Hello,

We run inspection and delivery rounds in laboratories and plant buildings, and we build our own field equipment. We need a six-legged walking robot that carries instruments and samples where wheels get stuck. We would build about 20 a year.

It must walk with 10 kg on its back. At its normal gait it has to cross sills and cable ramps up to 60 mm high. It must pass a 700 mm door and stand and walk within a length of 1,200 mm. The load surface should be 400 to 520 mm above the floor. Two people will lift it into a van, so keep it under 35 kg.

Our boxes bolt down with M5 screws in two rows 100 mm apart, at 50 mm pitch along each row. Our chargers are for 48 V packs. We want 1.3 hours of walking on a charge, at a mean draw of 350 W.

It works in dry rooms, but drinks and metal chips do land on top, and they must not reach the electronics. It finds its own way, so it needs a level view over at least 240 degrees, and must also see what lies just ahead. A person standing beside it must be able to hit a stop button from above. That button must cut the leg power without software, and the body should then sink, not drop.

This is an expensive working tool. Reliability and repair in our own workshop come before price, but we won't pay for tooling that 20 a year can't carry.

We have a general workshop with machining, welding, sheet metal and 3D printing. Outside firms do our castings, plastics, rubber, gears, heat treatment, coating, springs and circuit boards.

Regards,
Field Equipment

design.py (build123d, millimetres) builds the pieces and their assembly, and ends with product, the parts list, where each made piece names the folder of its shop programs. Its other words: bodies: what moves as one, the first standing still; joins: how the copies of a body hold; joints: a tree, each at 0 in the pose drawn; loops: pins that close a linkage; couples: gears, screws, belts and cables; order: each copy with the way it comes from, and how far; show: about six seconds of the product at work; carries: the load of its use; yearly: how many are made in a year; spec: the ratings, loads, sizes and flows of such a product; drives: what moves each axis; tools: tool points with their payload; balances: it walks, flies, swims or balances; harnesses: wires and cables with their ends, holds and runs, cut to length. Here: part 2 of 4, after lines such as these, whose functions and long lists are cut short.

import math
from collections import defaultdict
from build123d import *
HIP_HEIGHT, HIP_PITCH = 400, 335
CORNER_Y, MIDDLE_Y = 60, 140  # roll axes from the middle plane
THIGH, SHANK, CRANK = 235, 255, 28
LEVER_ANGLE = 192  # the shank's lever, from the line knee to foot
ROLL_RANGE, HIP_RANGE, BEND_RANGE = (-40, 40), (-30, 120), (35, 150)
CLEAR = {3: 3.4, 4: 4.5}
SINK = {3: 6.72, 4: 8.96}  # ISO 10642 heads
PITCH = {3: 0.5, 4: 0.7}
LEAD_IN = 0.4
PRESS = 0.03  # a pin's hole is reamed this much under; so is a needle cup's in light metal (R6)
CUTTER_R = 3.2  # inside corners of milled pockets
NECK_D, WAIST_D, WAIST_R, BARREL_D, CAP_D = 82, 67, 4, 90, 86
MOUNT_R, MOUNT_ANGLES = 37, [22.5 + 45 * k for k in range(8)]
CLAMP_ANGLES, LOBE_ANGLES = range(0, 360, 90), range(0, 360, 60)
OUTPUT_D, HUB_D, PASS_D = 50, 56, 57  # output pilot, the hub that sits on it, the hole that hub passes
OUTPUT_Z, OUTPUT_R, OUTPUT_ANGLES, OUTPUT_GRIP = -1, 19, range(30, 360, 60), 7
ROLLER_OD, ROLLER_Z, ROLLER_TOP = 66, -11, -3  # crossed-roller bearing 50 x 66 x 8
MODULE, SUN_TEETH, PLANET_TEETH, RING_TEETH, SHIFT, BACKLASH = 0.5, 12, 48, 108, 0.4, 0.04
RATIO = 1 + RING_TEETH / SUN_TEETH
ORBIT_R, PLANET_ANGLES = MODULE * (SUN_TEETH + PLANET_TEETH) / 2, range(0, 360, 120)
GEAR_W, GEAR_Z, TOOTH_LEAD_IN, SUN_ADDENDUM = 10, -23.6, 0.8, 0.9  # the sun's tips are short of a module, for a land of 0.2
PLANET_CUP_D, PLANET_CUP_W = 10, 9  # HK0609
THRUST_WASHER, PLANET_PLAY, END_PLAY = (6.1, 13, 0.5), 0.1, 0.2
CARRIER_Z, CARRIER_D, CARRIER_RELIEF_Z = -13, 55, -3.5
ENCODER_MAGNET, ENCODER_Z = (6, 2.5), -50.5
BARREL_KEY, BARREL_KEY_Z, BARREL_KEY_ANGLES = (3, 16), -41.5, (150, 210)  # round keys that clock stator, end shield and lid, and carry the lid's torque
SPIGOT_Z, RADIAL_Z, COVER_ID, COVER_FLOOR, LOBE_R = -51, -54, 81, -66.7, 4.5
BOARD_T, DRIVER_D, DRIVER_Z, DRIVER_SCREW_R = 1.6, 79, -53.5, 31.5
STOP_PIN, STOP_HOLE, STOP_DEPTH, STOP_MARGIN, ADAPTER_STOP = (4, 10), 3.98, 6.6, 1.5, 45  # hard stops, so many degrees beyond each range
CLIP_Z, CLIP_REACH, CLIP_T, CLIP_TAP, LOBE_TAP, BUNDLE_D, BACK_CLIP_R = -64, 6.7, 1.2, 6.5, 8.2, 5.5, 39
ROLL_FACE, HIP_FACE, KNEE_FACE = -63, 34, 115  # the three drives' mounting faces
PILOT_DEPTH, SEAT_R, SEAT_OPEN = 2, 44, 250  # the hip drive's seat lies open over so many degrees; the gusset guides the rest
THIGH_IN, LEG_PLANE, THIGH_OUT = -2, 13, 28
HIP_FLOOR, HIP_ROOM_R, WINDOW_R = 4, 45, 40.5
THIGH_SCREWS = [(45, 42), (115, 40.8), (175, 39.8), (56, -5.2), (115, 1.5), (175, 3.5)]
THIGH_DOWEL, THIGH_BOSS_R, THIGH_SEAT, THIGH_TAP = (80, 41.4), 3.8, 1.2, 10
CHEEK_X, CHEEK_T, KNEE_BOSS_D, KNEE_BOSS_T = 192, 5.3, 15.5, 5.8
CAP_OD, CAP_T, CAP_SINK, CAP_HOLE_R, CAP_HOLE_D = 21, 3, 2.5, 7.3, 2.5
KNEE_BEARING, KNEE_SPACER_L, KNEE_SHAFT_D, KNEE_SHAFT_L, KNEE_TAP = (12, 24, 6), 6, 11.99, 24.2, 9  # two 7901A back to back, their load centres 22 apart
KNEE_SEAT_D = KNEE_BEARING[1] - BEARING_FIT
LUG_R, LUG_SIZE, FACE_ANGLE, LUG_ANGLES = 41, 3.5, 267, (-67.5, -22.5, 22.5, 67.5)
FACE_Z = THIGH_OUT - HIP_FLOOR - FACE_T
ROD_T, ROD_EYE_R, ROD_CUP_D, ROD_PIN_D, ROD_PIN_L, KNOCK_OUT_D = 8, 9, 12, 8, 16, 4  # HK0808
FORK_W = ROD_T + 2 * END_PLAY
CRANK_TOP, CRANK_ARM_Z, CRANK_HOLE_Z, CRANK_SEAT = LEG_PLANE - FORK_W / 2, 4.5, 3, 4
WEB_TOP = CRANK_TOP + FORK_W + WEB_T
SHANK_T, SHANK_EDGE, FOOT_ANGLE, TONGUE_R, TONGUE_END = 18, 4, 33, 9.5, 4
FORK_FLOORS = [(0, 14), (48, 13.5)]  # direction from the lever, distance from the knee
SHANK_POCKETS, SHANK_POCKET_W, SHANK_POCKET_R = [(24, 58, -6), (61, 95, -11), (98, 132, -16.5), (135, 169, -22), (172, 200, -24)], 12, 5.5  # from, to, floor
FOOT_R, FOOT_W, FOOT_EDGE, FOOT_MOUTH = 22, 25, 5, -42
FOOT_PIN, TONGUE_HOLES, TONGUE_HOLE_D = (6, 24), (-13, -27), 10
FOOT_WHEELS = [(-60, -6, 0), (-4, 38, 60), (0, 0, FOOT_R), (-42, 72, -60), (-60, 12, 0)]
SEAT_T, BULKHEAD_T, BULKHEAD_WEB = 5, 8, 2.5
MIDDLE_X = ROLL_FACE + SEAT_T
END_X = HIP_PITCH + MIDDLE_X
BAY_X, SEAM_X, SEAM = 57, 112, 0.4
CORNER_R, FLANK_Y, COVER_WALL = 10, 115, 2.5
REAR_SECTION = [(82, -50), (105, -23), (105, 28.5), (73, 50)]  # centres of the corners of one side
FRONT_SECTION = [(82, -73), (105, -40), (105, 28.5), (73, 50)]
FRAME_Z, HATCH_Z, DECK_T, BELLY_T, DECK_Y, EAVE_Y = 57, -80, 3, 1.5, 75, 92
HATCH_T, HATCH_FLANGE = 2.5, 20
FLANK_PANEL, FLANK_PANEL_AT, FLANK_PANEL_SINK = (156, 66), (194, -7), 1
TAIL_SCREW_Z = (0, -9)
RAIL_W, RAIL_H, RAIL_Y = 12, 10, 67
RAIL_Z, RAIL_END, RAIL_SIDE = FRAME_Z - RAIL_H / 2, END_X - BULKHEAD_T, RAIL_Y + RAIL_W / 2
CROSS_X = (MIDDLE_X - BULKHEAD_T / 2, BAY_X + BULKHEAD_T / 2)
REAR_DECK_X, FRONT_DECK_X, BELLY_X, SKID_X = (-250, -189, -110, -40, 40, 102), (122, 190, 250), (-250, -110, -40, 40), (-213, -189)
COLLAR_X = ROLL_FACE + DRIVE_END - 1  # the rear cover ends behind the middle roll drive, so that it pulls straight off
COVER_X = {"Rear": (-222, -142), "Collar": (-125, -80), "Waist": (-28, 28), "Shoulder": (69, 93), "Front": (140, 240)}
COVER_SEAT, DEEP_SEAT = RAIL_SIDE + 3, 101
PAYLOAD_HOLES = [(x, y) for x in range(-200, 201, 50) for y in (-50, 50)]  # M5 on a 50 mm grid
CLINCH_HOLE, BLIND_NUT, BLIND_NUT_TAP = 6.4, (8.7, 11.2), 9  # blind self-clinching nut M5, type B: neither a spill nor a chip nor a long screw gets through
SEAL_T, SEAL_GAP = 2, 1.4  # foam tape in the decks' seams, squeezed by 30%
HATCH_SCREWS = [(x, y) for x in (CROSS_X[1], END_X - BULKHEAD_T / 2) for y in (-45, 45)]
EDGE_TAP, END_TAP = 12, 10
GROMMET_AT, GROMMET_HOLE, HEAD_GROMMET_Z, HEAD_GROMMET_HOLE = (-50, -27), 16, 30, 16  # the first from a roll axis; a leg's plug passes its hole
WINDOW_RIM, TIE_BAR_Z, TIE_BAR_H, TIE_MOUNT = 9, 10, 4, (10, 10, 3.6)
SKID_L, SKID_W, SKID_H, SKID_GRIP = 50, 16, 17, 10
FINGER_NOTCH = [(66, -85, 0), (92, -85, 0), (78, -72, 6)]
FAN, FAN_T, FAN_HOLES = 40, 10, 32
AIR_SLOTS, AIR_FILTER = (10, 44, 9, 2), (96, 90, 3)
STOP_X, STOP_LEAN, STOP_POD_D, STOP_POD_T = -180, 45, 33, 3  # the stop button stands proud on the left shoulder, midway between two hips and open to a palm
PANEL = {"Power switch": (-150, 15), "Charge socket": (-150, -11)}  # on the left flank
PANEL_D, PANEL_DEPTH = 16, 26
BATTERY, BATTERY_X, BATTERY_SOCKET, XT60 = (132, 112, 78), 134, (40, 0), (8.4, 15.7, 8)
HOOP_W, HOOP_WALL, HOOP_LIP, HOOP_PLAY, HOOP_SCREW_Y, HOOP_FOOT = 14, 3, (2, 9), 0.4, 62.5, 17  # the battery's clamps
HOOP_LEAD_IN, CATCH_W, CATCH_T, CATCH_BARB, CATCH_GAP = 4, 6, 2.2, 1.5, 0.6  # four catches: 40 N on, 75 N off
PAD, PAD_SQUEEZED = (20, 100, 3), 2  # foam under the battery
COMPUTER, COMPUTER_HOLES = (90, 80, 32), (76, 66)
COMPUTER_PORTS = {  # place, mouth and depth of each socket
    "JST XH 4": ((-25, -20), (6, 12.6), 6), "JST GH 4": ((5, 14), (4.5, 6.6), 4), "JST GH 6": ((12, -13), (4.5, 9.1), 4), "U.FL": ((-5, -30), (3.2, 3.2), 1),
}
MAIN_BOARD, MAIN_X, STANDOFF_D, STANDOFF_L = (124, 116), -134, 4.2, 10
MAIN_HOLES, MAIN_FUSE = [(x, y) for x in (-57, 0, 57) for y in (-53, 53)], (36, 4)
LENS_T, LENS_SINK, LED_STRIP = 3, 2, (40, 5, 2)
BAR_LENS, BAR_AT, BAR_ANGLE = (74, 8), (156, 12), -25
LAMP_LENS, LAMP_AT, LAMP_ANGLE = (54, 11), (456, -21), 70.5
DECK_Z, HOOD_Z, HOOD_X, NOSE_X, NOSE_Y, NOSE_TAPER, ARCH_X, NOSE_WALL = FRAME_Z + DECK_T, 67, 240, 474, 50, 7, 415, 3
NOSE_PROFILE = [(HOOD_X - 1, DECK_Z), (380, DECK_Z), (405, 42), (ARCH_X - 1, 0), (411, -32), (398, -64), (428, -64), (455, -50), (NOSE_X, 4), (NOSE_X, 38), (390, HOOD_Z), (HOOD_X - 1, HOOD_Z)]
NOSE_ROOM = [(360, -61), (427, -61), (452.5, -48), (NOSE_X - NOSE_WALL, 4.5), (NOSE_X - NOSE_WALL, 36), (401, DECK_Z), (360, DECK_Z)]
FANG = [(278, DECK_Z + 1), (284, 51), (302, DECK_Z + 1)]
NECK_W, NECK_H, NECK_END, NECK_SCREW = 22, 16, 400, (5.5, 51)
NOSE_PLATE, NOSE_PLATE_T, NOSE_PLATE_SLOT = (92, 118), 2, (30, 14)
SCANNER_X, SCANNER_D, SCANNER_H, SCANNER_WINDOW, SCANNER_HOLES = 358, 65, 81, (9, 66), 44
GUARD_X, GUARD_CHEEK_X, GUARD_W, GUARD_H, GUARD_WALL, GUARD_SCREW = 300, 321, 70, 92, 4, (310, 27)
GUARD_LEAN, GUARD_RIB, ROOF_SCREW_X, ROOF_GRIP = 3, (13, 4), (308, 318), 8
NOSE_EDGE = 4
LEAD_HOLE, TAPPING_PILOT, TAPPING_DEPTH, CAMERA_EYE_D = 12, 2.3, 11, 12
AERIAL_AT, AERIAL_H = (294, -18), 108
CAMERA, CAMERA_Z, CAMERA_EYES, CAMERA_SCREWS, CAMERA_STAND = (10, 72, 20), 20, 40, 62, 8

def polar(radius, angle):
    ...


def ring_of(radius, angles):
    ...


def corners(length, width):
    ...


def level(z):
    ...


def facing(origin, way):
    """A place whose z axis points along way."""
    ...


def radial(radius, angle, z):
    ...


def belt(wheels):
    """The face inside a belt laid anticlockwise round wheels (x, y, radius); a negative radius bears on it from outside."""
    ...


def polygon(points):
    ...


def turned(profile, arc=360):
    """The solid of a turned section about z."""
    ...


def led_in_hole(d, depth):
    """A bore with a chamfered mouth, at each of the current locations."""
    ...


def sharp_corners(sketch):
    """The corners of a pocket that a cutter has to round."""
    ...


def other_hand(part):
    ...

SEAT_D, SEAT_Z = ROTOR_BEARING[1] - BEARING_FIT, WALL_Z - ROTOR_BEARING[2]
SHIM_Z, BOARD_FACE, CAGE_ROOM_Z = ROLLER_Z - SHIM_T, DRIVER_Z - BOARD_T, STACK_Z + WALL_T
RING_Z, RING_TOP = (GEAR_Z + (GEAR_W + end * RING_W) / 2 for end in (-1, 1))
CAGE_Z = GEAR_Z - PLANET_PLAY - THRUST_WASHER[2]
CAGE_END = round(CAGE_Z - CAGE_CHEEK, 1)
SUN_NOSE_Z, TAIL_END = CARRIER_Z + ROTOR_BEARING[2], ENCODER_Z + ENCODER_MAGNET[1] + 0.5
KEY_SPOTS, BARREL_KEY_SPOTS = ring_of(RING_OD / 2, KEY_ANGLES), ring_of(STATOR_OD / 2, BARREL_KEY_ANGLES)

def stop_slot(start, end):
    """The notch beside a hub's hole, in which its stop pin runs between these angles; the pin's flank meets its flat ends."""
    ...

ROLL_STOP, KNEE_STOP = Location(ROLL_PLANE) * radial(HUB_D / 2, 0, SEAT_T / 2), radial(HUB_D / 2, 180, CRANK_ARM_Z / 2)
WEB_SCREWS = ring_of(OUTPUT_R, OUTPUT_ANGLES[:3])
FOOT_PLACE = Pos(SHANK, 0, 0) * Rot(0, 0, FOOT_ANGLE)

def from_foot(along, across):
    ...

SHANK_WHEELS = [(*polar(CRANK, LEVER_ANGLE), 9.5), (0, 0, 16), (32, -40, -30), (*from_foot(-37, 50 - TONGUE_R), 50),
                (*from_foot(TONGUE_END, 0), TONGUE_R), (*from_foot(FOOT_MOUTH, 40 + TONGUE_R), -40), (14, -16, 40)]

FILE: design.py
def solid_shank():
    with BuildPart() as shank:
        with BuildSketch():
            add(belt(SHANK_WHEELS))
        extrude(amount=SHANK_T / 2, both=True)
        rims = shank.edges().group_by(Axis.Z)
        fillet(rims[0] + rims[-1], SHANK_EDGE)
        with BuildSketch():  # fork for the rod's eye
            with Locations([Rot(0, 0, LEVER_ANGLE + angle) * Pos(distance, 0) for angle, distance in FORK_FLOORS]):
                Rectangle(CRANK, 2 * CRANK, align=(Align.MIN, Align.CENTER))
        extrude(amount=FORK_W / 2, both=True, mode=Mode.SUBTRACT)
        with Locations([facing((0, 0, side * SHANK_T / 2), (0, 0, side)) for side in (1, -1)]):  # a shoulder between the bearings holds the shank both ways
            led_in_hole(KNEE_SEAT_D, (SHANK_T - KNEE_SPACER_L) / 2)
        Hole(KNEE_BEARING[1] / 2 - 1.5)
        with Locations((*polar(CRANK, LEVER_ANGLE), SHANK_T / 2)):  # the rod pin stops on the floor of its hole
            led_in_hole(ROD_PIN_D - PRESS, (SHANK_T + ROD_PIN_L) / 2)
            Hole(KNOCK_OUT_D / 2)
        with Locations((SHANK, 0, SHANK_T / 2)):
            led_in_hole(FOOT_PIN[0] - PRESS, SHANK_T)
        with Locations([from_foot(along, 0) for along in TONGUE_HOLES]):
            Hole(TONGUE_HOLE_D / 2)
    return shank.part


def make_shank():
    with BuildPart() as shank:
        add(solid_shank())
        for start, end, floor in SHANK_POCKETS:  # ribbed from behind
            with BuildSketch(Plane.XZ.offset(-floor)):
                with Locations(((start + end) / 2, 0)):
                    RectangleRounded(end - start, SHANK_POCKET_W, SHANK_POCKET_R)
            extrude(amount=-2 * SHANK_T, mode=Mode.SUBTRACT)
    return shank.part


def foot_socket(length):
    """The shank's tongue, as the foot's socket and the slide of its mould."""
    with BuildPart() as socket:
        with BuildSketch():
            add(belt([(-length, -TONGUE_R, 0), (TONGUE_END, 0, TONGUE_R), (-length, TONGUE_R, 0)]))
        extrude(amount=SHANK_T / 2, both=True)
        rims = socket.edges().filter_by_position(Axis.X, 1 - length, FOOT_R).group_by(Axis.Z)
        fillet(rims[0] + rims[-1], SHANK_EDGE)
    return socket.part


def make_foot():
    with BuildPart() as foot:
        with BuildSketch():
            add(belt(FOOT_WHEELS))
        extrude(amount=FOOT_W / 2, both=True)
        rims = foot.edges().filter_by_position(Axis.X, FOOT_WHEELS[0][0] + 1, FOOT_R).group_by(Axis.Z)
        fillet(rims[0] + rims[-1], FOOT_EDGE)
        split(bisect_by=Plane.YZ.offset(FOOT_MOUTH + 1), keep=Keep.TOP)
        add(foot_socket(-FOOT_MOUTH), mode=Mode.SUBTRACT)
        Hole(FOOT_PIN[0] / 2)
    return foot.part


def make_knee_shaft():
    """0.8 shorter than the stack on it, so that the caps (2 N m, 2.5 kN) clamp the inner rings and never reach its ends."""
    with BuildPart() as shaft:
        end, core = KNEE_SHAFT_L / 2, 4 - PITCH[4]
        half = [(KNEE_SHAFT_D, end, LEAD_IN), (4, end), (4, end - KNEE_TAP), (core, end - KNEE_TAP)]
        add(turned(half + [(corner[0], -corner[1], *corner[2:]) for corner in half[::-1]]))
    return shaft.part


def make_knee_spacer():
    """Ground to the measured shoulder of its own shank within 0.002, so that the matched pair keeps its light preload."""
    with BuildPart() as spacer:
        Cylinder(KNEE_BOSS_D / 2, KNEE_SPACER_L)
        Hole((KNEE_BEARING[0] + 0.1) / 2)
    return spacer.part


CAP_OUTSIDE = [(CAP_OD - 0.3, CAP_T, LEAD_IN), (CAP_OD - 0.3, 0)]
CAP_HOLES = ring_of(CAP_HOLE_R, range(0, 360, 90))


def make_knee_cap():
    with BuildPart() as cap:
        add(turned([(0, CAP_T), *CAP_OUTSIDE, (0, 0)]))
        with Locations(level(CAP_T)):
            CounterSinkHole(CLEAR[4] / 2, SINK[4] / 2, None, 90)
        with Locations(CAP_HOLES):
            Hole(CAP_HOLE_D / 2)
    return cap.part


# ================================================================ Trunk
def section(side, inset=0):
    """The trunk's cross-section in (y, z)."""
    return belt([(y, z, CORNER_R - inset) for y, z in side + [(-y, z) for y, z in side[::-1]]])


def both_sides(y, z):
    return [(y, z), (-y, z)]


RAIL_SPOTS = corners(2 * RAIL_Y, 2 * RAIL_Z)
CROSS_Z = FRAME_Z - RAIL_H
CROSS_TAPS = [(y, z, math.copysign(1, z)) for y, z in corners(2 * RAIL_Y, 2 * CROSS_Z)]
HATCH_TAPS = [(y, HATCH_Z, -1) for _, y in HATCH_SCREWS[:2]]
NECK_SCREWS = both_sides(*NECK_SCREW)
TAIL_X = BULKHEAD_T / 2 - END_X
TAIL_TAPS = [facing((side * (FLANK_Y - DECK_T), z, BULKHEAD_T / 2), (side, 0, 0)) for side in (1, -1) for z in TAIL_SCREW_Z]


def bulkhead(outline, axis_y, pockets):
    """A plate with two seats for roll drives; z = 0 is the face toward the hips."""
    axes = both_sides(axis_y, 0)
    with BuildPart() as plate:
        extrude(outline, BULKHEAD_T)
        with BuildSketch(level(BULKHEAD_WEB)) as pocket:
            add(pockets)
            with Locations(axes):
                Circle(SEAT_R, mode=Mode.SUBTRACT)
            if sharp := sharp_corners(pocket.sketch_local):
                fillet(sharp, CUTTER_R)
        extrude(amount=BULKHEAD_T, mode=Mode.SUBTRACT)
        with Locations(level(BULKHEAD_T)), Locations(axes):
            Hole(PASS_D / 2)
            led_in_hole(NECK_D, BULKHEAD_T - SEAT_T)
        slot = stop_slot(*ROLL_RANGE)
        with BuildSketch(), Locations([Rot(0, 0, angle) * Pos(-axis_y, 0) for angle in (0, 180)]):
            add(slot)
        extrude(amount=SEAT_T, mode=Mode.SUBTRACT)
        with Locations(axes), Locations([facing((x, y, 0), (0, 0, -1)) for x, y in ring_of(MOUNT_R, MOUNT_ANGLES)]):
            CounterSinkHole(CLEAR[4] / 2, SINK[4] / 2, None, 90)
        with Locations(both_sides(axis_y + GROMMET_AT[0], GROMMET_AT[1])):
            Hole(GROMMET_HOLE / 2)
    return plate.part


def end_bulkhead(side, pocket):
    with BuildPart() as plate:
        add(bulkhead(section(side, DECK_T), CORNER_Y, polygon(pocket + [(-y, z) for y, z in pocket[::-1]])))
        with Locations([facing((y, z, 0), (0, 0, -1)) for y, z in RAIL_SPOTS]):
            CounterSinkHole(CLEAR[4] / 2, SINK[4] / 2, None, 90)
    return plate.part


def on_edge(taps):
    return [facing((y, z, BULKHEAD_T / 2), (0, way, 0)) for y, z, way in taps]


def make_rear_bulkhead():
    with BuildPart() as plate:
        add(end_bulkhead(REAR_SECTION, [(40, -51), (40, 51)]))
        with Locations(TAIL_TAPS):
            Hole(3 / 2, CLIP_TAP)
    return plate.part


def make_front_bulkhead():
    with BuildPart() as plate:
        add(end_bulkhead(FRONT_SECTION, [(32, -74), (32, 44)]))
        with Locations(NECK_SCREWS):
            Hole(CLEAR[4] / 2)
        with Locations((0, HEAD_GROMMET_Z)):
            Hole(HEAD_GROMMET_HOLE / 2)
        with Locations(on_edge(HATCH_TAPS)):
            Hole(4 / 2, EDGE_TAP)
    return plate.part


def cable_windows():
    """Openings of a cross wall, with a bar between them for cable ties."""
    with BuildSketch() as windows:
        for low, high in ((WINDOW_RIM - CROSS_Z, TIE_BAR_Z - TIE_BAR_H), (TIE_BAR_Z, CROSS_Z - WINDOW_RIM)):
            with Locations((0, (low + high) / 2)):
                RectangleRounded(2 * RAIL_Y - 14, high - low, 6)
    return windows.sketch


def make_middle_bulkhead():
    """Its arms are twisted by the hip drives, so they stay solid but for the grommets' seats."""
    side = [(DECK_Y, 5 - CROSS_Z, 5), (MIDDLE_Y, 0, SEAT_R), (DECK_Y, CROSS_Z - 5, 5)]
    pockets = [Pos(spot) * Circle(GROMMET_HOLE / 2 + 3) for spot in both_sides(MIDDLE_Y + GROMMET_AT[0], GROMMET_AT[1])]
    with BuildPart() as plate:
        add(bulkhead(belt(side + [(-y, -z, r) for y, z, r in side]), MIDDLE_Y, pockets))
        extrude(cable_windows(), BULKHEAD_T, mode=Mode.SUBTRACT)
        with Locations(on_edge(CROSS_TAPS)):
            Hole(4 / 2, EDGE_TAP)
    return plate.part


def make_bay_wall():
    side = [(50, HATCH_Z + 3, 3), (59, -CROSS_Z - 6, -6), (RAIL_SIDE - 2, 1 - CROSS_Z, 1), (RAIL_SIDE - 2, CROSS_Z - 1, 1)]
    with BuildPart() as wall:
        extrude(belt(side + [(-y, z, r) for y, z, r in side[::-1]]), BULKHEAD_T)
        extrude(cable_windows(), BULKHEAD_T, mode=Mode.SUBTRACT)
        with BuildSketch():
            with Locations((0, (HATCH_Z - CROSS_Z) / 2 + 3)):
                RectangleRounded(76, 26, 6)
        extrude(amount=BULKHEAD_T - BULKHEAD_WEB, mode=Mode.SUBTRACT)
        with Locations(on_edge(CROSS_TAPS + HATCH_TAPS)):
            Hole(4 / 2, EDGE_TAP)
    return wall.part


RAIL_TOP_TAPS = sorted({*REAR_DECK_X, *FRONT_DECK_X, *SKID_X})
RAIL_SIDE_TAPS = [x for pair in COVER_X.values() for x in pair]


def make_rail():
    with BuildPart() as rail:
        Box(2 * RAIL_END, RAIL_W, RAIL_H)
        with Locations([(x, 0) for x in RAIL_TOP_TAPS]):
            Hole(3 / 2)
        with Locations([facing((x, 0, 0), (0, 1, 0)) for x in RAIL_SIDE_TAPS]):
            Hole(3 / 2)
        with Locations([(x, 0, RAIL_H / 2) for x in CROSS_X]):
            CounterSinkHole(CLEAR[4] / 2, SINK[4] / 2, None, 90)
        with Locations([facing((end * RAIL_END, 0, 0), (end, 0, 0)) for end in (1, -1)]):
            Hole(4 / 2, END_TAP)
    return rail.part


def over_rails(stations):
    return [(x, side * RAIL_Y) for x in stations for side in (1, -1)]


DECK_EDGE = DECK_Y + SEAM - SEAL_GAP
DECK_SPANS = {"Rear": (-END_X, SEAM_X - SEAL_GAP / 2), "Front": (SEAM_X + SEAL_GAP / 2, END_X)}


def plate_face(start, end, edge):
    return belt([(x, y, 1) for x, y in ((start + 1, 1 - edge), (end - 1, 1 - edge), (end - 1, edge - 1), (start + 1, edge - 1))])


def deck(start, end, stations, payload_holes):
    with BuildPart() as plate:
        extrude(plate_face(start, end, DECK_EDGE), DECK_T)
        with Locations(level(DECK_T)), Locations(over_rails(stations)):
            CounterSinkHole(CLEAR[3] / 2, SINK[3] / 2, None, 90)
        with Locations(payload_holes):
            Hole(CLINCH_HOLE / 2)
    return plate.part


REAR_NUTS, FRONT_NUTS = [hole for hole in PAYLOAD_HOLES if hole[0] < SEAM_X], [hole for hole in PAYLOAD_HOLES if hole[0] > SEAM_X]


def make_rear_deck():
    return deck(*DECK_SPANS["Rear"], REAR_DECK_X, REAR_NUTS)


def make_front_deck():
    return deck(*DECK_SPANS["Front"], FRONT_DECK_X, FRONT_NUTS)


STANDOFF_SPOTS = [(MAIN_X + x, y) for x, y in MAIN_HOLES]
BATTERY_SCREWS = [(BATTERY_X + x, y) for x, y in corners(BATTERY[0] - HOOP_W, 2 * HOOP_SCREW_Y)]


def make_belly_plate():
    with BuildPart() as plate:
        with BuildSketch():
            add(plate_face(-END_X, BAY_X - SEAM, DECK_Y))
            with Locations(over_rails(BELLY_X + SKID_X) + corners(*COMPUTER_HOLES)):
                Circle(CLEAR[3] / 2, mode=Mode.SUBTRACT)
            with Locations(STANDOFF_SPOTS):
                Circle(STANDOFF_D / 2, mode=Mode.SUBTRACT)
            with Locations((MAIN_X, 0)), GridLocations(*AIR_SLOTS):  # air inlet under the main board
                SlotOverall(34, 4, rotation=90, mode=Mode.SUBTRACT)
        extrude(amount=BELLY_T)
    return plate.part


def hatch_plan(half_width):
    """The hatch from above, or its blank; the flanges end short of the front bulkhead."""
    tab = DECK_Y - 2 * HATCH_T - 1
    side = [(END_X - 1, tab - 1, 1), (RAIL_END, tab + 1, -1), (RAIL_END - 1, half_width, 0), (BAY_X, half_width, 0)]
    with BuildSketch(mode=Mode.PRIVATE) as plan:
        add(belt(side + [(x, -y, r) for x, y, r in side[::-1]]))
        for spots, size in ((HATCH_SCREWS, 4), (BATTERY_SCREWS, 3)):
            with Locations(spots):
                Circle(CLEAR[size] / 2, mode=Mode.SUBTRACT)
    return plan.sketch


def make_battery_hatch():
    """A channel, which bears the loaded robot over a sill without touching the pack."""
    with BuildPart() as hatch:
        with BuildSketch(Plane.YZ.offset(BAY_X)), Locations((0, HATCH_FLANGE)):
            RectangleRounded(2 * DECK_Y, 2 * HATCH_FLANGE, 2 * HATCH_T)
            RectangleRounded(2 * (DECK_Y - HATCH_T), 2 * (HATCH_FLANGE - HATCH_T), HATCH_T, mode=Mode.SUBTRACT)
        extrude(amount=END_X - BAY_X)
        extrude(hatch_plan(DECK_Y + 1), HATCH_FLANGE, mode=Mode.INTERSECT)
    return hatch.part


def make_battery_clamp():
    """A hoop over one end of the pack, with lips round its corners; x = 0 at the pack's end, z = 0 on the hatch.
    Its catches click over the lower rails: unscrewed, the pack hangs there until it is pulled."""
    width, height, standing = BATTERY[1] + 2 * HOOP_PLAY, PAD_SQUEEZED + BATTERY[2], (Align.CENTER, Align.MIN)
    rail_y, rail_z = RAIL_Y - RAIL_W / 2, -CROSS_Z - HATCH_Z
    face, tip = rail_y - HOOP_PLAY, rail_y + CATCH_BARB
    catch = [(face - CATCH_T, 0), (face, 0), (face, rail_z - HOOP_PLAY), (tip, rail_z + CATCH_BARB), (face - 1, rail_z + 7), (face - CATCH_T, rail_z + 7)]
    with BuildPart() as clamp:
        with BuildSketch(Plane.YZ.offset(-HOOP_W)):
            Rectangle(width + 2 * HOOP_WALL, height + 2 * HOOP_WALL, align=standing)
            Rectangle(2 * HOOP_SCREW_Y + 10, HOOP_FOOT, align=standing)
            Rectangle(width - 2 * HOOP_LIP[1], height, align=standing, mode=Mode.SUBTRACT)
        extrude(amount=HOOP_W + HOOP_PLAY + HOOP_LIP[0])
        chamfer(clamp.edges().group_by(Axis.Z)[-1].sort_by(Axis.X)[1:], HOOP_LEAD_IN)
        with BuildSketch(Plane.YZ.offset(-HOOP_W)):
            Rectangle(width, height, align=standing)
        extrude(amount=HOOP_W + HOOP_PLAY, mode=Mode.SUBTRACT)
        with BuildSketch(Plane.YZ.offset(-HOOP_W / 2)), Locations((0, HOOP_FOOT)):  # a window for each catch to bend in
            Rectangle(2 * RAIL_Y, catch[-1][1] + CATCH_GAP - HOOP_FOOT, align=standing)
        extrude(amount=CATCH_W / 2 + CATCH_GAP, both=True, mode=Mode.SUBTRACT)
        with BuildSketch(Plane.YZ.offset(-HOOP_W / 2)):
            add([polygon([(side * y, z) for y, z in catch]) for side in (1, -1)])
        extrude(amount=CATCH_W / 2, both=True)
        with Locations([(-HOOP_W / 2, side * HOOP_SCREW_Y) for side in (1, -1)]):
            Hole(TAPPING_PILOT / 2, HOOP_FOOT + 1)
    return clamp.part


def cover_screws(kind):
    """Where the heads of a side cover's screws bear, on the left side."""
    low_seat = DEEP_SEAT if kind in ("Shoulder", "Front") else COVER_SEAT
    return [(x, y, z) for x in COVER_X[kind] for y, z in ((COVER_SEAT, RAIL_Z), (low_seat, -RAIL_Z))]


def side_cover(kind, side, start, end, end_wall=0):
    """A length of the left flank, with bosses that reach in to the rails."""
    with BuildPart() as cover:
        with BuildSketch(Plane.YZ.offset(start)):
            add(section(side))
        skin = extrude(amount=end - start)
        with BuildSketch(Plane.YZ.offset(start + end_wall)):
            add(section(side, COVER_WALL))
        extrude(amount=end - start, mode=Mode.SUBTRACT)
        split(bisect_by=Plane.ZX.offset(DECK_Y + SEAM), keep=Keep.TOP)
        with BuildPart():
            with BuildSketch(Plane.ZX.offset(RAIL_SIDE)):
                with Locations([(z, x) for x, _, z in cover_screws(kind)]):
                    RectangleRounded(RAIL_H - 0.6, 11, 2)
            extrude(amount=FLANK_Y - RAIL_SIDE)
            add(skin, mode=Mode.INTERSECT)
        with Locations([facing((x, y + 20, z), (0, 1, 0)) for x, y, z in cover_screws(kind)]):
            CounterBoreHole(CLEAR[3] / 2, 3.2, 20, 60)
    return cover.part


def make_collar_cover_left():
    """Two strips of the flank, over and under the middle roll drive, joined by a strap behind it."""
    with BuildPart() as cover:
        add(side_cover("Collar", REAR_SECTION, COLLAR_X + SEAM, MIDDLE_X))
        with Locations((COVER_X["Collar"][1], RAIL_SIDE, 0)):
            Box(RAIL_H, 2 * COVER_WALL, 2 * CROSS_Z + 3, align=(Align.CENTER, Align.MIN, Align.CENTER))
        with BuildSketch(Plane.YZ.offset(MIDDLE_X)), Locations((MIDDLE_Y, 0)):
            Circle(BARREL_D / 2 + 1)
        extrude(amount=COLLAR_X - MIDDLE_X, mode=Mode.SUBTRACT)
        with Locations((MIDDLE_X, FLANK_Y, 0)):
            Box(2 * (BULKHEAD_T + SEAM), FLANK_Y, 2 * (CROSS_Z + SEAM), mode=Mode.SUBTRACT)
    return cover.part


def make_collar_cover_right():
    return other_hand(make_collar_cover_left())


def rear_cover():
    with BuildPart() as cover:
        add(side_cover("Rear", REAR_SECTION, -END_X, COLLAR_X))
        with Locations([facing((TAIL_X, FLANK_Y - DECK_T, z), (0, 1, 0)) for z in TAIL_SCREW_Z]):  # pads on the rear bulkhead's edge
            Cylinder(3.5, 1, align=(Align.CENTER, Align.CENTER, Align.MIN))
            Hole(CLEAR[3] / 2, 2 * DECK_T)
    return cover.part


STOP_SEAT = Pos(STOP_X, *REAR_SECTION[2]) * Rot(-STOP_LEAN, 0, 0) * Pos(0, 0, CORNER_R + 1)


def make_rear_cover_left():
    with BuildPart() as cover:
        with BuildSketch(Plane(STOP_SEAT)):  # a pod for the stop button
            Circle(STOP_POD_D / 2)
        extrude(amount=-PANEL_DEPTH)
        with BuildSketch(Plane.YZ):
            add(section(REAR_SECTION, COVER_WALL / 2))
        extrude(amount=-END_X, mode=Mode.SUBTRACT)
        add(rear_cover())
        with Locations(STOP_SEAT):
            Hole(PANEL_D / 2 + 0.15, STOP_POD_T)
        with BuildSketch(Plane(STOP_SEAT).offset(-STOP_POD_T)):
            Circle(STOP_POD_D / 2 - COVER_WALL)
        extrude(amount=-PANEL_DEPTH, mode=Mode.SUBTRACT)
        with Locations([facing((x, FLANK_Y, z), (0, 1, 0)) for x, z in PANEL.values()]):
            Hole(PANEL_D / 2 + 0.15, 2 * COVER_WALL)
    return cover.part


def make_rear_cover_right():
    return other_hand(rear_cover())


def make_shoulder_cover_left():
    with BuildPart() as cover:
        add(side_cover("Shoulder", FRONT_SECTION, BAY_X, SEAM_X - SEAM, COVER_WALL))
        with BuildSketch(Plane.XZ):  # finger notch beside the battery hatch
            add(belt(FINGER_NOTCH))
        extrude(amount=-FLANK_Y, mode=Mode.SUBTRACT)
    return cover.part


def make_shoulder_cover_right():
    return other_hand(make_shoulder_cover_left())


def light_place(x, y, z, slope, toe_in, side):
    """On a flank: x along the light, z out of the wall."""
    wall = Rot(0, 0, -side * toe_in) * Rot(0, -slope, 0) * Rot(-side * 90, 0, 0)
    return Pos(x, side * y, z) * wall


def bar_place(side):
    return light_place(BAR_AT[0], FLANK_Y, BAR_AT[1], BAR_ANGLE, 0, side)


def lamp_place(side):
    y = NOSE_Y - (LAMP_AT[0] - ARCH_X) * math.tan(math.radians(NOSE_TAPER))
    return light_place(LAMP_AT[0], y, LAMP_AT[1], LAMP_ANGLE, NOSE_TAPER, side)


def with_light_seat(shell, place, lens):
    """A rebate for a lens, on a ledge with a slot for its LED strip."""
    with BuildPart() as seated:
        add(shell)
        with BuildSketch(Plane(place).offset(-1)):
            RectangleRounded(lens[0] + 4, lens[1] + 4, 3)
        extrude(amount=-LENS_T)
        with BuildSketch(Plane(place)):
            RectangleRounded(lens[0] + 0.5, lens[1] + 0.5, 2)
        extrude(amount=LENS_SINK, both=True, mode=Mode.SUBTRACT)
        with BuildSketch(Plane(place)):
            Rectangle(LED_STRIP[0] + 2, LED_STRIP[1] + 1)
        extrude(amount=-LENS_T - 2, mode=Mode.SUBTRACT)
    return seated.part


def make_front_cover_left():
    with BuildPart() as cover:
        add(side_cover("Front", FRONT_SECTION, SEAM_X + SEAM, END_X))
        with BuildSketch(Plane.XZ.offset(-FLANK_Y)), Locations(FLANK_PANEL_AT):  # the sunk panel, with a bevelled ledge
            RectangleRounded(*FLANK_PANEL, 5)
        extrude(amount=FLANK_PANEL_SINK, taper=60, mode=Mode.SUBTRACT)
    return with_light_seat(cover.part, bar_place(1), BAR_LENS)


def make_front_cover_right():
    return other_hand(make_front_cover_left())


def make_waist_cover():
    """The recess behind a middle hip, with the outlet of a fan."""
    with BuildPart() as cover:
        with BuildSketch(Plane.YZ):
            add(section(REAR_SECTION))
            add(section(REAR_SECTION, COVER_WALL), mode=Mode.SUBTRACT)
            add(polygon([(DECK_Y + SEAM, 0), (EAVE_Y, 0), (EAVE_Y, DECK_Z + 1), (DECK_Y + SEAM, DECK_Z + 1)]), mode=Mode.INTERSECT)
            top = FRAME_Z - SEAM
            add(polygon([(RAIL_SIDE, -top), (COVER_SEAT, -top), (COVER_SEAT, top - 1), (COVER_SEAT + 4, top - 1), (COVER_SEAT + 2, top + 1.5),
                         (DECK_Y + SEAM, top + 1.5), (DECK_Y + SEAM, top), (RAIL_SIDE, top)]))
        extrude(amount=BAY_X - SEAM, both=True)
        with Locations([facing((x, y + 20, z), (0, 1, 0)) for x, y, z in cover_screws("Waist")]):
            CounterBoreHole(CLEAR[3] / 2, 3.2, 20, 30)
        with BuildSketch(Plane.ZX.offset(RAIL_SIDE)):
            with Locations(corners(FAN_HOLES, FAN_HOLES)):
                Circle(CLEAR[3] / 2)
            for z in range(-15, 16, 5):
                with Locations((z, 0)):
                    SlotOverall(2 * math.sqrt((FAN / 2 - 2) ** 2 - z ** 2), 3, rotation=90)
        extrude(amount=COVER_SEAT - RAIL_SIDE, mode=Mode.SUBTRACT)
    return cover.part

def make_skid():
    with BuildPart() as skid:
        with BuildSketch(Plane.XZ):
            add(belt([(SKID_L / 2, 0, 0), (-SKID_L / 2, 0, 0), (8 - SKID_L / 2, 6 - SKID_H, 6), (SKID_L / 2 - 16, 14 - SKID_H, 14)]))
        extrude(amount=SKID_W / 2, both=True)
        with Locations([facing((x - sum(SKID_X) / 2, 0, -SKID_H), (0, 0, -1)) for x in SKID_X]):
            CounterBoreHole(CLEAR[3] / 2, 3.2, SKID_H - SKID_GRIP)
    return skid.part


def lens(size):
    with BuildPart() as pane:
        with BuildSketch():
            RectangleRounded(*size, 2)
        extrude(amount=LENS_T)
    return pane.part


def make_light_bar():
    return lens(BAR_LENS)


def make_lamp_lens():
    return lens(LAMP_LENS)


def make_main_board():
    with BuildPart() as board:
        with BuildSketch():
            RectangleRounded(*MAIN_BOARD, 3)
            with Locations(MAIN_HOLES):
                Circle(3.2 / 2, mode=Mode.SUBTRACT)
            with Locations(MAIN_FUSE):  # peg of the fuse holder
                Circle(2.4 / 2, mode=Mode.SUBTRACT)
        extrude(amount=BOARD_T)
    return board.part


# ================================================================ Head
SCANNER_SCREWS = [(SCANNER_X + end * SCANNER_HOLES / 2, 0) for end in (-1, 1)]
GUARD_SCREWS = [(GUARD_SCREW[0], side * GUARD_SCREW[1]) for side in (1, -1)]
ROOF_Z, ROOF_SCREWS = SCANNER_H + 1, [(x, y) for x in ROOF_SCREW_X for _, y in GUARD_SCREWS]
CAMERA_X = NOSE_X - NOSE_WALL - CAMERA_STAND


def make_neck_beam():
    with BuildPart() as beam:
        with BuildSketch(Plane.YZ.offset(END_X)):
            with Locations((0, DECK_Z - NECK_H / 2)):
                Rectangle(NECK_W, NECK_H)
        extrude(amount=NECK_END - END_X)
        with Locations(level(DECK_Z)):
            with Locations(SCANNER_SCREWS):
                Hole(CLEAR[4] / 2)
            with Locations((SCANNER_X, 0)):
                Hole(LEAD_HOLE / 2)
        with Locations([facing((x, y, z), (end, 0, 0)) for x, end in ((END_X, -1), (NECK_END, 1)) for y, z in NECK_SCREWS]):
            Hole(4 / 2, END_TAP)
    return beam.part


def make_nose_wall():
    """Shuts the nose toward the front hips; the leads of camera and lamps pass its slot."""
    with BuildPart() as wall:
        with BuildSketch():
            RectangleRounded(*NOSE_PLATE, 4)
            with Locations(NECK_SCREWS):
                Circle(CLEAR[4] / 2, mode=Mode.SUBTRACT)
            with Locations((0, HEAD_GROMMET_Z)):
                SlotOverall(*NOSE_PLATE_SLOT, mode=Mode.SUBTRACT)
        extrude(amount=NOSE_PLATE_T)
    return wall.part


def make_nose():
    tip_y = NOSE_Y - (NOSE_X + 1 - ARCH_X) * math.tan(math.radians(NOSE_TAPER))
    plan = [(HOOD_X, 20), (HOOD_X + 12, NOSE_Y), (ARCH_X, NOSE_Y), (NOSE_X + 1, tip_y)]
    with BuildPart() as nose:
        with BuildSketch(Plane.XZ) as profile:
            add(polygon(NOSE_PROFILE))
            fillet([v for v in profile.vertices() if (round(v.X), round(v.Y)) in NOSE_PROFILE[1:5]], 30)
            fillet([v for v in profile.vertices() if (round(v.X), round(v.Y)) in NOSE_PROFILE[6:11]], 6)
        extrude(amount=NOSE_Y + 1, both=True)
        with BuildSketch() as top_view:
            add(polygon(plan + [(x, -y) for x, y in plan[::-1]]))
            fillet(top_view.vertices().filter_by_position(Axis.X, HOOD_X, ARCH_X), 12)
        extrude(amount=2 * HOOD_Z, both=True, mode=Mode.INTERSECT)
        crown = [f for f in nose.faces() if abs(f.normal_at().Y) < 0.01 and (f.normal_at().X > 0.05 or f.center().Z > HOOD_Z - 0.1 or f.center().Z < NOSE_PROFILE[5][1] + 0.1)]
        fillet([e for f in crown for e in f.edges() if abs(e.center().Y) > 1 or e.center().X < HOOD_X + 1], NOSE_EDGE)
        with BuildPart(mode=Mode.SUBTRACT):
            with BuildSketch(Plane.XZ):
                add(polygon(NOSE_ROOM))
            extrude(amount=NOSE_Y, both=True)
            with BuildSketch():
                add(polygon([(x, y - NOSE_WALL) for x, y in plan] + [(x, NOSE_WALL - y) for x, y in plan[::-1]]))
            extrude(amount=2 * HOOD_Z, both=True, mode=Mode.INTERSECT)
        with BuildSketch(Plane.XZ.offset(NOSE_Y - NOSE_WALL), Plane.XZ.offset(-NOSE_Y)):
            add(polygon(FANG))
        extrude(amount=NOSE_WALL)
        with BuildSketch(Plane.YZ.offset(CAMERA_X)):  # bosses for the camera
            with Locations(both_sides(CAMERA_SCREWS / 2, CAMERA_Z)):
                Circle(3.5)
                Circle(TAPPING_PILOT / 2, mode=Mode.SUBTRACT)
        extrude(amount=CAMERA_STAND)
        with Locations([facing((NOSE_X, y, z), (1, 0, 0)) for y, z in both_sides(CAMERA_EYES / 2, CAMERA_Z)]):
            Hole(CAMERA_EYE_D / 2 + 0.3, NOSE_WALL + 1)
        with Locations(level(HOOD_Z)):
            for spots, d in ((SCANNER_SCREWS, CLEAR[4]), ([(SCANNER_X, 0)], LEAD_HOLE), (GUARD_SCREWS, CLEAR[3]), ([AERIAL_AT], 6.4)):
                with Locations(spots):
                    Hole(d / 2, HOOD_Z - DECK_Z + 1)
    return with_light_seat(with_light_seat(nose.part, lamp_place(1), LAMP_LENS), lamp_place(-1), LAMP_LENS)


def make_scanner_guard():
    """A ribbed post behind the scanner; z = 0 on the hood."""
    with BuildPart() as guard:
        with BuildSketch(Plane.XZ):
            add(polygon([(GUARD_X, 0), (GUARD_CHEEK_X, 0), (GUARD_CHEEK_X + GUARD_LEAN, ROOF_Z), (GUARD_X + GUARD_LEAN, ROOF_Z)]))
        extrude(amount=GUARD_W / 2, both=True)
        with BuildSketch(Plane.XZ):
            add(polygon([(GUARD_X - GUARD_RIB[0], 0), (GUARD_X + GUARD_LEAN, 0), (GUARD_X + GUARD_LEAN, ROOF_Z)]))
        extrude(amount=GUARD_RIB[1] / 2, both=True)
        with BuildSketch():
            with Locations((GUARD_X + GUARD_WALL + 2, 0)):
                RectangleRounded(GUARD_W / 2, 2 * GUARD_SCREW[1] - 10, 6, align=(Align.MIN, Align.CENTER))
        extrude(amount=ROOF_Z, mode=Mode.SUBTRACT)
        with Locations(*GUARD_SCREWS, *[(x, y, ROOF_Z) for x, y in ROOF_SCREWS]):
            Hole(TAPPING_PILOT / 2, TAPPING_DEPTH)
    return guard.part


def make_guard_roof():
    back, front = GUARD_X + GUARD_LEAN, SCANNER_X + GUARD_W / 2 + 6
    with BuildPart() as roof:
        with BuildSketch(Plane.XZ):
            add(polygon([(back, ROOF_Z), (front + 1, ROOF_Z), (front + 1, ROOF_Z + 3), (back, GUARD_H)]))
        extrude(amount=GUARD_W, both=True)
        with BuildSketch():
            add(belt([(GUARD_X, GUARD_W / 2, 0), (GUARD_X, -GUARD_W / 2, 0), (front - GUARD_W / 2, 0, GUARD_W / 2)]))
        extrude(amount=GUARD_H + 1, mode=Mode.INTERSECT)
        with Locations(level(GUARD_H)), Locations(ROOF_SCREWS):
            CounterBoreHole(CLEAR[3] / 2, 3.2, GUARD_H - ROOF_Z - ROOF_GRIP)
    return roof.part


# ================================================================ Bought parts
def make_screw(standard, d, length):
    key = {"ISO4762": {3: 2.5, 4: 3}}.get(standard, {3: 2, 4: 2.5, 2.9: 2})[d]
    head = {
        "ISO4762": [(d, 0), (1.5 * d + 1, 0), (1.5 * d + 1, d, d / 10), (0, d)],
        "ISO7380": [(d, 0), (1.9 * d, 0), (1.9 * d, 0.1 * d), (1.6 * d, 0.33 * d), (0.9 * d, 0.55 * d), (0, 0.55 * d)],
        "ISO10642": [(d, -0.62 * d), (2.24 * d, 0), (0, 0)],
        "TAPPING": [(d, 0), (5.5, 0), (5.5, 2.4, 1), (0, 2.4)],
    }[standard]
    with BuildPart() as screw:
        add(turned([(0, -length), (d, -length, d / 10), *head]))
        with BuildSketch(level(head[-1][1])):
            RegularPolygon(key / 2, 6, major_radius=False)
        extrude(amount=-0.4 * d, mode=Mode.SUBTRACT)
    return screw.part


def make_round(*profile):
    with BuildPart() as part:
        add(turned(profile))
    return part.part


def make_inner_ring(bore, outside, width):
    shoulder = bore + 0.32 * (outside - bore)
    return make_round((bore, 0, 0.3), (shoulder, 0), (shoulder, width), (bore, width, 0.3))


def make_outer_ring(bore, outside, width):
    """With its rolling elements and seals, which stand back from the faces."""
    seal, shoulder = bore + 0.32 * (outside - bore) + 0.1, bore + 0.62 * (outside - bore)
    return make_round((seal, 0.3), (shoulder, 0.3), (shoulder, 0), (outside, 0, 0.3), (outside, width, 0.3), (shoulder, width), (shoulder, width - 0.3), (seal, width - 0.3))


def make_sleeve(bore, outside, length):
    return make_round((bore, 0), (outside, 0), (outside, length), (bore, length))


def make_dowel(d, length):
    return make_round((0, 0), (d, 0, d / 10), (d, length, d / 10), (0, length))


def make_grommet(bore, hole):
    lip, top = hole + 2, BULKHEAD_WEB
    return make_round((bore, -1.2), (lip, -1.2, 0.6), (lip, 0), (hole, 0), (hole, top), (lip, top), (lip, top + 1.2, 0.6), (bore, top + 1.2))


def make_nut(d, flats, height):
    with BuildPart() as nut:
        with BuildSketch():
            RegularPolygon(flats / 2, 6, major_radius=False)
            Circle(d / 2, mode=Mode.SUBTRACT)
        extrude(amount=height)
    return nut.part


def make_payload_nut():
    head_d, length = BLIND_NUT
    return make_round((5, -1.4), (CLINCH_HOLE, -1.4), (CLINCH_HOLE, 0), (head_d, 0), (head_d, 3), (head_d - 1.2, 3), (head_d - 1.2, length, 0.8), (0, length), (0, BLIND_NUT_TAP), (5, BLIND_NUT_TAP))


CLIP_EYE = (CLIP_REACH, 0, BUNDLE_D / 2 + CLIP_T)


def make_cable_clip():
    with BuildPart() as clip:
        with BuildSketch(Plane.XZ):
            add(polygon([(-3.5, 0), (CLIP_REACH, 0), (CLIP_REACH, 2 * CLIP_T), (-3.5, 2 * CLIP_T)]))
            with Locations(CLIP_EYE[::2]):
                Circle(BUNDLE_D / 2 + CLIP_T)
                Circle(BUNDLE_D / 2, mode=Mode.SUBTRACT)
        extrude(amount=3.5, both=True)
        Hole(3.2 / 2)
    return clip.part


def make_tie_mount():
    length, width, height = TIE_MOUNT
    with BuildPart() as mount:
        Box(length, width, 1, align=(Align.CENTER, Align.CENTER, Align.MIN))
        with BuildSketch(Plane.XZ):
            Rectangle(7, height, align=(Align.CENTER, Align.MIN))
            with Locations((0, height / 2)):
                Rectangle(4, height - 2, mode=Mode.SUBTRACT)
        extrude(amount=2, both=True)
    return mount.part


def make_battery():
    with BuildPart() as pack:
        with BuildSketch():
            RectangleRounded(*BATTERY[:2], 4)
        extrude(amount=BATTERY[2])
        with Locations((*BATTERY_SOCKET, BATTERY[2])):
            Box(*XT60, align=(Align.CENTER, Align.CENTER, Align.MAX), mode=Mode.SUBTRACT)
            with GridLocations(0, 7.2, 1, 2):
                Cylinder(3.5 / 2, XT60[2], align=(Align.CENTER, Align.CENTER, Align.MAX))
    return pack.part


def make_foam(size):
    """At its free thickness; the battery's clamps squeeze its pads by a third."""
    with BuildPart() as foam:
        Box(*size, align=(Align.CENTER, Align.CENTER, Align.MIN))
    return foam.part


def make_seal(start, end):
    return make_foam((end - start, DECK_T, SEAL_T))


def make_rubber_foot(d, height):
    return make_round((0, 0), (d, 0), (0.84 * d, -height), (0, -height))


def make_computer():
    with BuildPart() as computer:
        with BuildSketch():
            RectangleRounded(*COMPUTER[:2], 4)
        extrude(amount=COMPUTER[2])
        with Locations(corners(*COMPUTER_HOLES)):
            Hole(3 / 2, 10)
        for spot, mouth, depth in COMPUTER_PORTS.values():
            with Locations((*spot, COMPUTER[2])):
                Box(*mouth, 2 * depth, mode=Mode.SUBTRACT)
    return computer.part


def make_fan():
    with BuildPart() as fan:
        with BuildSketch():
            RectangleRounded(FAN, FAN, 3)
            Circle(FAN / 2 - 1.5, mode=Mode.SUBTRACT)
            Circle(FAN / 4)
            with PolarLocations(FAN / 3 + 0.5, 7):
                Rectangle(FAN / 3 - 1, 1.6, rotation=35)
            with Locations(corners(FAN_HOLES, FAN_HOLES)):
                Circle(CLEAR[3] / 2, mode=Mode.SUBTRACT)
        extrude(amount=FAN_T)
    return fan.part


def make_scanner():
    low, high = SCANNER_WINDOW
    with BuildPart() as scanner:
        add(turned([(0, 0), (SCANNER_D, 0), (SCANNER_D, low), (SCANNER_D - 4, low), (SCANNER_D - 4, high), (SCANNER_D, high), (SCANNER_D, SCANNER_H, 3), (0, SCANNER_H)]))
        with Locations([(x - SCANNER_X, y) for x, y in SCANNER_SCREWS]):
            Hole(4 / 2, 10)
    return scanner.part


def make_camera():
    with BuildPart() as camera:
        with BuildSketch():
            RectangleRounded(*CAMERA[1:], 3)
            with Locations(both_sides(CAMERA_SCREWS / 2, 0)):
                Circle(3.2 / 2, mode=Mode.SUBTRACT)
        extrude(amount=-CAMERA[0])
        with BuildSketch():
            with Locations(both_sides(CAMERA_EYES / 2, 0)):
                Circle(CAMERA_EYE_D / 2)
        extrude(amount=CAMERA_STAND + NOSE_WALL - 0.5)
    return camera.part


def make_led_strip():
    with BuildPart() as strip:
        Box(*LED_STRIP, align=(Align.CENTER, Align.CENTER, Align.MAX))
    return strip.part


def make_panel_part(*front):
    """A 16 mm panel part: threaded barrel, bezel, and the section of what stands in front of it."""
    return make_round((0, -PANEL_DEPTH), (PANEL_D - 2, -PANEL_DEPTH), (PANEL_D - 2, -10), (PANEL_D, -10), (PANEL_D, 0), (PANEL_D + 3, 0), (PANEL_D + 3, 2, 0.5), *front)


# ================================================================ Where the copies sit, how they are held, and in what order they go in
X, Y, Z = Vector(1, 0, 0), Vector(0, 1, 0), Vector(0, 0, 1)
FLIP = Rot(180, 0, 0)
TRUNK = Pos(0, 0, HIP_HEIGHT)
places, bodies = defaultdict(list), defaultdict(list, trunk=[])
joins, joints, couples, loops, drives, order, harnesses = [], [], [], [], [], [], []
named = {}


def at(place, *point):
    return [round(v, 4) for v in (place * Pos(*(point or (0, 0, 0)))).position]


def way(place, direction):
    return [round(v, 7) for v in (place * Pos(direction)).position - place.position]


def spin(angle):
    return Rot(0, 0, angle)


def put(piece, place, body="trunk"):
    places[piece].append(place)
    bodies[body].append(f"{piece}-{len(places[piece])}")
    return bodies[body][-1]


def put_each(piece, place, spots, z, body="trunk", turn=Pos()):
    return [put(piece, place * Pos(x, y, z) * turn, body) for x, y in spots]


def place_of(copy):
    piece, _, number = copy.rpartition("-")
    return places[piece][int(number) - 1]


def step(copies, place=None, direction=Z, travel=40):
    entry = {"put": [copies] if isinstance(copies, str) else list(copies)}
    return entry if place is None else {**entry, "from": way(place, direction), "travel": travel}


def drive_in(screws, travel=22):
    return step(screws, place_of(screws[0]), Z, travel)


def group(name, steps):
    order.append({"group": name, "steps": steps})
    return "@" + name


def join(how, *pairs):
    joins.extend([a, b, how] for a, b in pairs)


def hinge(name, on, moves, place, axis=Z, **more):
    joints.append({"name": name, "type": "hinge", "on": on, "moves": moves, "at": at(place), "axis": way(place, axis), **more})


def bearing(name, place, seat, seat_body, shaft, shaft_body):
    """A ring without a seat or shaft to be pressed on slides into place, and is clamped by its faces."""
    rings = [put(f"{name} outer ring", place, seat_body), put(f"{name} inner ring", place, shaft_body)]
    join("press", *[(ring, mate) for ring, mate in zip(rings, (seat, shaft)) if mate])
    return rings


def fit_drive(name, place, fixed, moving, turn, sense, span, lid="Drive cover", lid_screws=LOBE_ANGLES):
    """One joint drive, its carrier turned by turn. Gives its core, ready to run, as a group, and the steps that screw its lid on."""
    rotor_body = f"{name} rotor"
    output, rotor = place * spin(turn), place * spin(RATIO * turn + 180 / SUN_TEETH)
    housing, ring = put("Drive housing", place, fixed), put("Ring gear", place * Pos(0, 0, RING_Z), fixed)
    stator, shield, carrier = put("Stator", place, fixed), put("End shield", place, fixed), put("Carrier", output, moving)
    sun, hub, yoke, magnets = (put(piece, rotor, rotor_body) for piece in ("Sun shaft", "Rotor hub", "Rotor yoke", "Magnet ring"))
    target, board = put("Encoder magnet", rotor * Pos(0, 0, ENCODER_Z), rotor_body), put("Driver board", place * Pos(0, 0, DRIVER_Z) * FLIP, fixed)
    ring_keys, barrel_keys = put_each("Ring key", place, KEY_SPOTS, RING_Z, fixed), put_each("Barrel key", place, BARREL_KEY_SPOTS, BARREL_KEY_Z, fixed, FLIP)
    hinge(name, fixed, moving, place, Z * sense, range=[round(limit, 1) for limit in span])
    hinge(rotor_body, fixed, rotor_body, place, Z * sense)
    planets, needles, slide_in, orbit = [], [], [], ring_of(ORBIT_R, PLANET_ANGLES)
    for k, spot in enumerate(orbit, 1):
        body, seat = f"{name} planet {k}", output * Pos(*spot, GEAR_Z) * spin(-turn * RING_TEETH / PLANET_TEETH)
        planets.append(put("Planet", seat, body))
        needles.append(put("Planet needle bearing", seat * Pos(0, 0, (GEAR_W - PLANET_CUP_W) / 2), body))
        under, over = (put("Thrust washer", output * Pos(*spot, z), moving) for z in (CAGE_Z, CARRIER_Z - THRUST_WASHER[2]))
        wheel = group(f"{body} with needles", [step(planets[-1]), step(needles[-1], place, Z, 12)])
        slide_in += [step(copies, output, Vector(spot).normalized(), 28) for copies in ([under, over], wheel)]  # grease holds the washers
        hinge(body, moving, body, seat, Z * sense)
        couples.append({"follows": body, "drive": name, "ratio": -RING_TEETH / PLANET_TEETH, "between": [planets[-1], ring], "planet": True})
    couples.append({"follows": rotor_body, "drive": name, "ratio": RATIO, "between": [sun, planets[0]], "planet": True})  # all three planets share the sun's load
    drives.append({"joint": name, "by": [stator, magnets], "rated": 17, "peak": 36, "speed": 1100, "brake": False})
    pins = put_each("Planet pin", output, orbit, CAGE_END, moving)
    join("press", (ring, housing), (sun, hub), *zip(needles, planets), *[(pin, carrier) for pin in pins])
    join("glue", (yoke, hub), (target, hub), *[(copy, housing) for copy in (stator, shield, *ring_keys, *barrel_keys)])
    carrier_set = group(f"{name} carrier", [
        step(carrier), step(put("Wave washer", place * Pos(0, 0, SUN_NOSE_Z), moving), place, -Z, 22),
        step(bearing("Rotor bearing", place * Pos(0, 0, CARRIER_Z), None, moving, None, rotor_body), place, -Z, 22),
        *slide_in, step(pins, place, Z, 30),
        step(put("Inner shim", place * Pos(0, 0, SHIM_Z), moving), place, Z, 15),
        step(bearing("Output bearing", place * Pos(0, 0, ROLLER_Z), None, fixed, None, moving), place, Z, 15)])
    rotor_set = group(f"{name} magnets", [step(hub), step([yoke, magnets], place, Z, 10), step(target, place, -Z, 5)])
    board_screws = put_each("Button screw M3x5", place, ring_of(DRIVER_SCREW_R, PLANET_ANGLES), BOARD_FACE, fixed, FLIP)
    core = group(f"{name} core", [
        step(housing),
        step(bearing("Rotor bearing", place * Pos(0, 0, SEAT_Z), housing, fixed, sun, rotor_body), place, Z, 28),
        step(ring_keys, place, Z, 20), step(ring, place, Z, 20),
        step(barrel_keys, place, -Z, 20), step(stator, place, -Z, 36),
        step(sun, place, Z, 48),  # an anvil backs the inner ring through the wall
        step(rotor_set, place, -Z, 32),  # pressed against the sun's free nose, so that no bearing takes the force
        step(put("Outer shim", place * Pos(0, 0, SHIM_Z), fixed), place, Z, 10),
        step(carrier_set, place, Z, 26),  # slides in by hand while the rotor is rocked
        step(put("Clamp ring", place, fixed), place, Z, 10),
        drive_in(put_each("Sunk screw M3x10", place, ring_of(MOUNT_R, CLAMP_ANGLES), 0, fixed), 14),
        step(shield, place, -Z, 15), step(board, place, -Z, 10), drive_in(board_screws, 12)])
    named[name] = {"place": place, "lid": put(lid, place, fixed), "board": board, "stator": stator, "last": board_screws[-1]}
    return core, [drive_in([put("Sunk screw M3x8", place * radial(BARREL_D / 2, angle, RADIAL_Z), fixed)], 9) for angle in lid_screws]


def closed_drive(name, place, *how, **more):
    core, close = fit_drive(name, place, *how, **more)
    return group(f"{name} drive", [step(core), step(named[name]["lid"], place, -Z, 14), *close])


def mount_screws(place, grip, body):
    return drive_in(put_each("Sunk screw M4x16", place, ring_of(MOUNT_R, MOUNT_ANGLES), grip, body), 18)


def output_screws(output, body):
    return drive_in(put_each("Cap screw M4x16", output, ring_of(OUTPUT_R, OUTPUT_ANGLES), OUTPUT_Z + OUTPUT_GRIP, body), 36)


def with_stop_pin(hub, hole, body):
    mouth = place_of(hub) * hole
    pin = put("Stop pin", mouth * Pos(0, 0, -STOP_DEPTH), body)
    join("press", (pin, hub))
    return group(f"pinned {hub}", [step(hub), step(pin, mouth, Z, 10)])


def knee_bend(roll, pitch):
    """How far the knee is bent with the foot on the floor."""
    upright, lean = polar(1, roll)
    sole = (FOOT_R - FOOT_EDGE) * upright + (FOOT_W / 2 - FOOT_EDGE) * abs(lean) + FOOT_EDGE
    drop = (HIP_HEIGHT + (KNEE_FACE + LEG_PLANE) * lean - sole) / upright
    return pitch + math.degrees(math.acos((drop - polar(THIGH, pitch)[0]) / SHANK))


def fit_limb(leg, side, thigh, bend, core):
    """Thigh, linkage and shank, built on the core of the knee drive."""
    hand, handed = ("left", Pos()) if side > 0 else ("right", FLIP)
    thigh_body, crank_body, rod_body, shank_body = (f"{leg} {link}" for link in ("thigh", "crank", "rod", "shank"))
    crank_angle = side * (LEVER_ANGLE - bend)
    arm, knee = thigh * spin(crank_angle), thigh * Pos(THIGH, 0, LEG_PLANE)
    link, lower = thigh * Pos(*polar(CRANK, crank_angle), LEG_PLANE), knee * spin(-side * bend) * handed
    face_place = thigh * Pos(0, 0, FACE_Z) * spin(side * FACE_ANGLE)
    inner, outer = put(f"Inner thigh {hand}", thigh, thigh_body), put(f"Outer thigh {hand}", thigh, thigh_body)
    crank, web = put("Crank", arm, crank_body), put(f"Crank web {hand}", arm, crank_body)
    crank_pin = put("Crank pin", arm * Pos(CRANK, 0, WEB_TOP) * FLIP, crank_body)
    journal = put("Crank journal", arm * Pos(0, 0, OUTPUT_Z), crank_body)
    rod, shank = put("Push rod", link * handed, rod_body), put("Shank", lower, shank_body)
    eyes = put_each("Rod needle bearing", link, [(0, 0), (THIGH, 0)], -ROD_T / 2, rod_body)
    rod_pin = put("Rod pin", link * Pos(THIGH, 0, -ROD_PIN_L / 2), shank_body)
    shaft, face = put("Knee shaft", knee, thigh_body), put("Hip face", face_place, thigh_body)
    dowel = put("Thigh dowel", thigh * Pos(THIGH_DOWEL[0], side * THIGH_DOWEL[1], LEG_PLANE - 5), thigh_body)
    foot = lower * FOOT_PLACE
    foot_pin = put("Foot pin", foot * Pos(0, 0, -FOOT_PIN[1] / 2), shank_body)
    join("press", (crank_pin, crank), (journal, crank), (rod_pin, shank), (foot_pin, shank), *[(eye, rod) for eye in eyes])
    hinge(f"{leg} rod", crank_body, rod_body, link)
    hinge(f"{leg} knee pivot", thigh_body, shank_body, knee, Z * -side)
    loops.append({"between": [rod_body, shank_body], "at": at(link, THIGH, 0, 0), "axis": way(link, Z)})
    first, second = (bearing("Knee bearing", lower * Pos(0, 0, z), shank, shank_body, None, thigh_body) for z in (-KNEE_SPACER_L / 2 - KNEE_BEARING[2], KNEE_SPACER_L / 2))
    shank_set = group(f"{leg} lower leg", [
        step(shank), step(first, lower, -Z, 10), step(shaft, lower, Z, 25), step(put("Knee spacer", knee, thigh_body), lower, Z, 18), step(second, lower, Z, 12),
        *[step(put("Knee shim", end * Pos(0, 0, KNEE_SPACER_L / 2 + KNEE_BEARING[2]), thigh_body), end, Z, 6) for end in (knee, knee * FLIP)],
        step(put("Foot", foot, shank_body), foot, X, 60), step(foot_pin, foot, Z, 26),
        step(group(f"{leg} push rod", [step(rod), step(eyes, link, Z, 10)]), link, Y * side, 30), step(rod_pin, lower, Z, 20)])
    outboard = bearing("Crank bearing", face_place, None, thigh_body, journal, crank_body)
    join("glue", (outboard[0], face))
    cover_set = group(f"{leg} outer thigh", [step(face), step(outer, thigh, Z, 16), drive_in(put_each("Button screw M3x6", face_place, ring_of(LUG_R, LUG_ANGLES), 0, thigh_body, FLIP), 16)])
    caps = []
    for turn in (Pos(), FLIP):
        seat = knee * turn * Pos(0, 0, THIGH_OUT - LEG_PLANE - CAP_SINK)
        caps += [step(put("Knee cap", seat, thigh_body), seat, Z, 6), drive_in([put("Sunk screw M4x10", seat * Pos(0, 0, CAP_T), thigh_body)], 12)]
    return group(f"{leg} limb", [
        step(core), step(inner, thigh, Z, 10), mount_screws(thigh, HIP_FLOOR, thigh_body), step(dowel, thigh, Z, 8),
        step(with_stop_pin(crank, KNEE_STOP, crank_body), thigh, Z, 20),
        drive_in(put_each("Cap screw M4x12", arm, [(x, -side * y) for x, y in WEB_SCREWS], CRANK_SEAT, crank_body)),
        step(journal, thigh, Z, 16), step(shank_set, thigh, Z, 30), step(web, thigh, Z, 22), step(crank_pin, thigh, Z, 20),
        drive_in(put_each("Sunk screw M4x30", arm, [(x, side * y) for x, y in WEB_SCREWS], WEB_TOP, crank_body), 34), step(cover_set, thigh, Z, 20),
        drive_in(put_each("Cap screw M3x20", thigh, [(x, side * y) for x, y in THIGH_SCREWS], THIGH_SEAT, thigh_body, FLIP), 26), *caps,
        step(outboard, thigh, Z, 10)])  # last, so that the closed thigh can't force it off the crank's axis


def rim_clip(place, radius, z, toward, body):
    """A cable clip screwed to a rim, its eye reaching along the axis."""
    seat = place * Location(Plane((radius, 0, z), x_dir=(0, 0, toward), z_dir=(1, 0, 0)))
    return screwed_clip(seat, body)


def screwed_clip(seat, body):
    clip, screw = put("Cable clip", seat, body), put("Button screw M3x8", seat * Pos(0, 0, 2 * CLIP_T), body)
    return clip, [step(clip, seat, Z, 8), drive_in([screw], 10)]
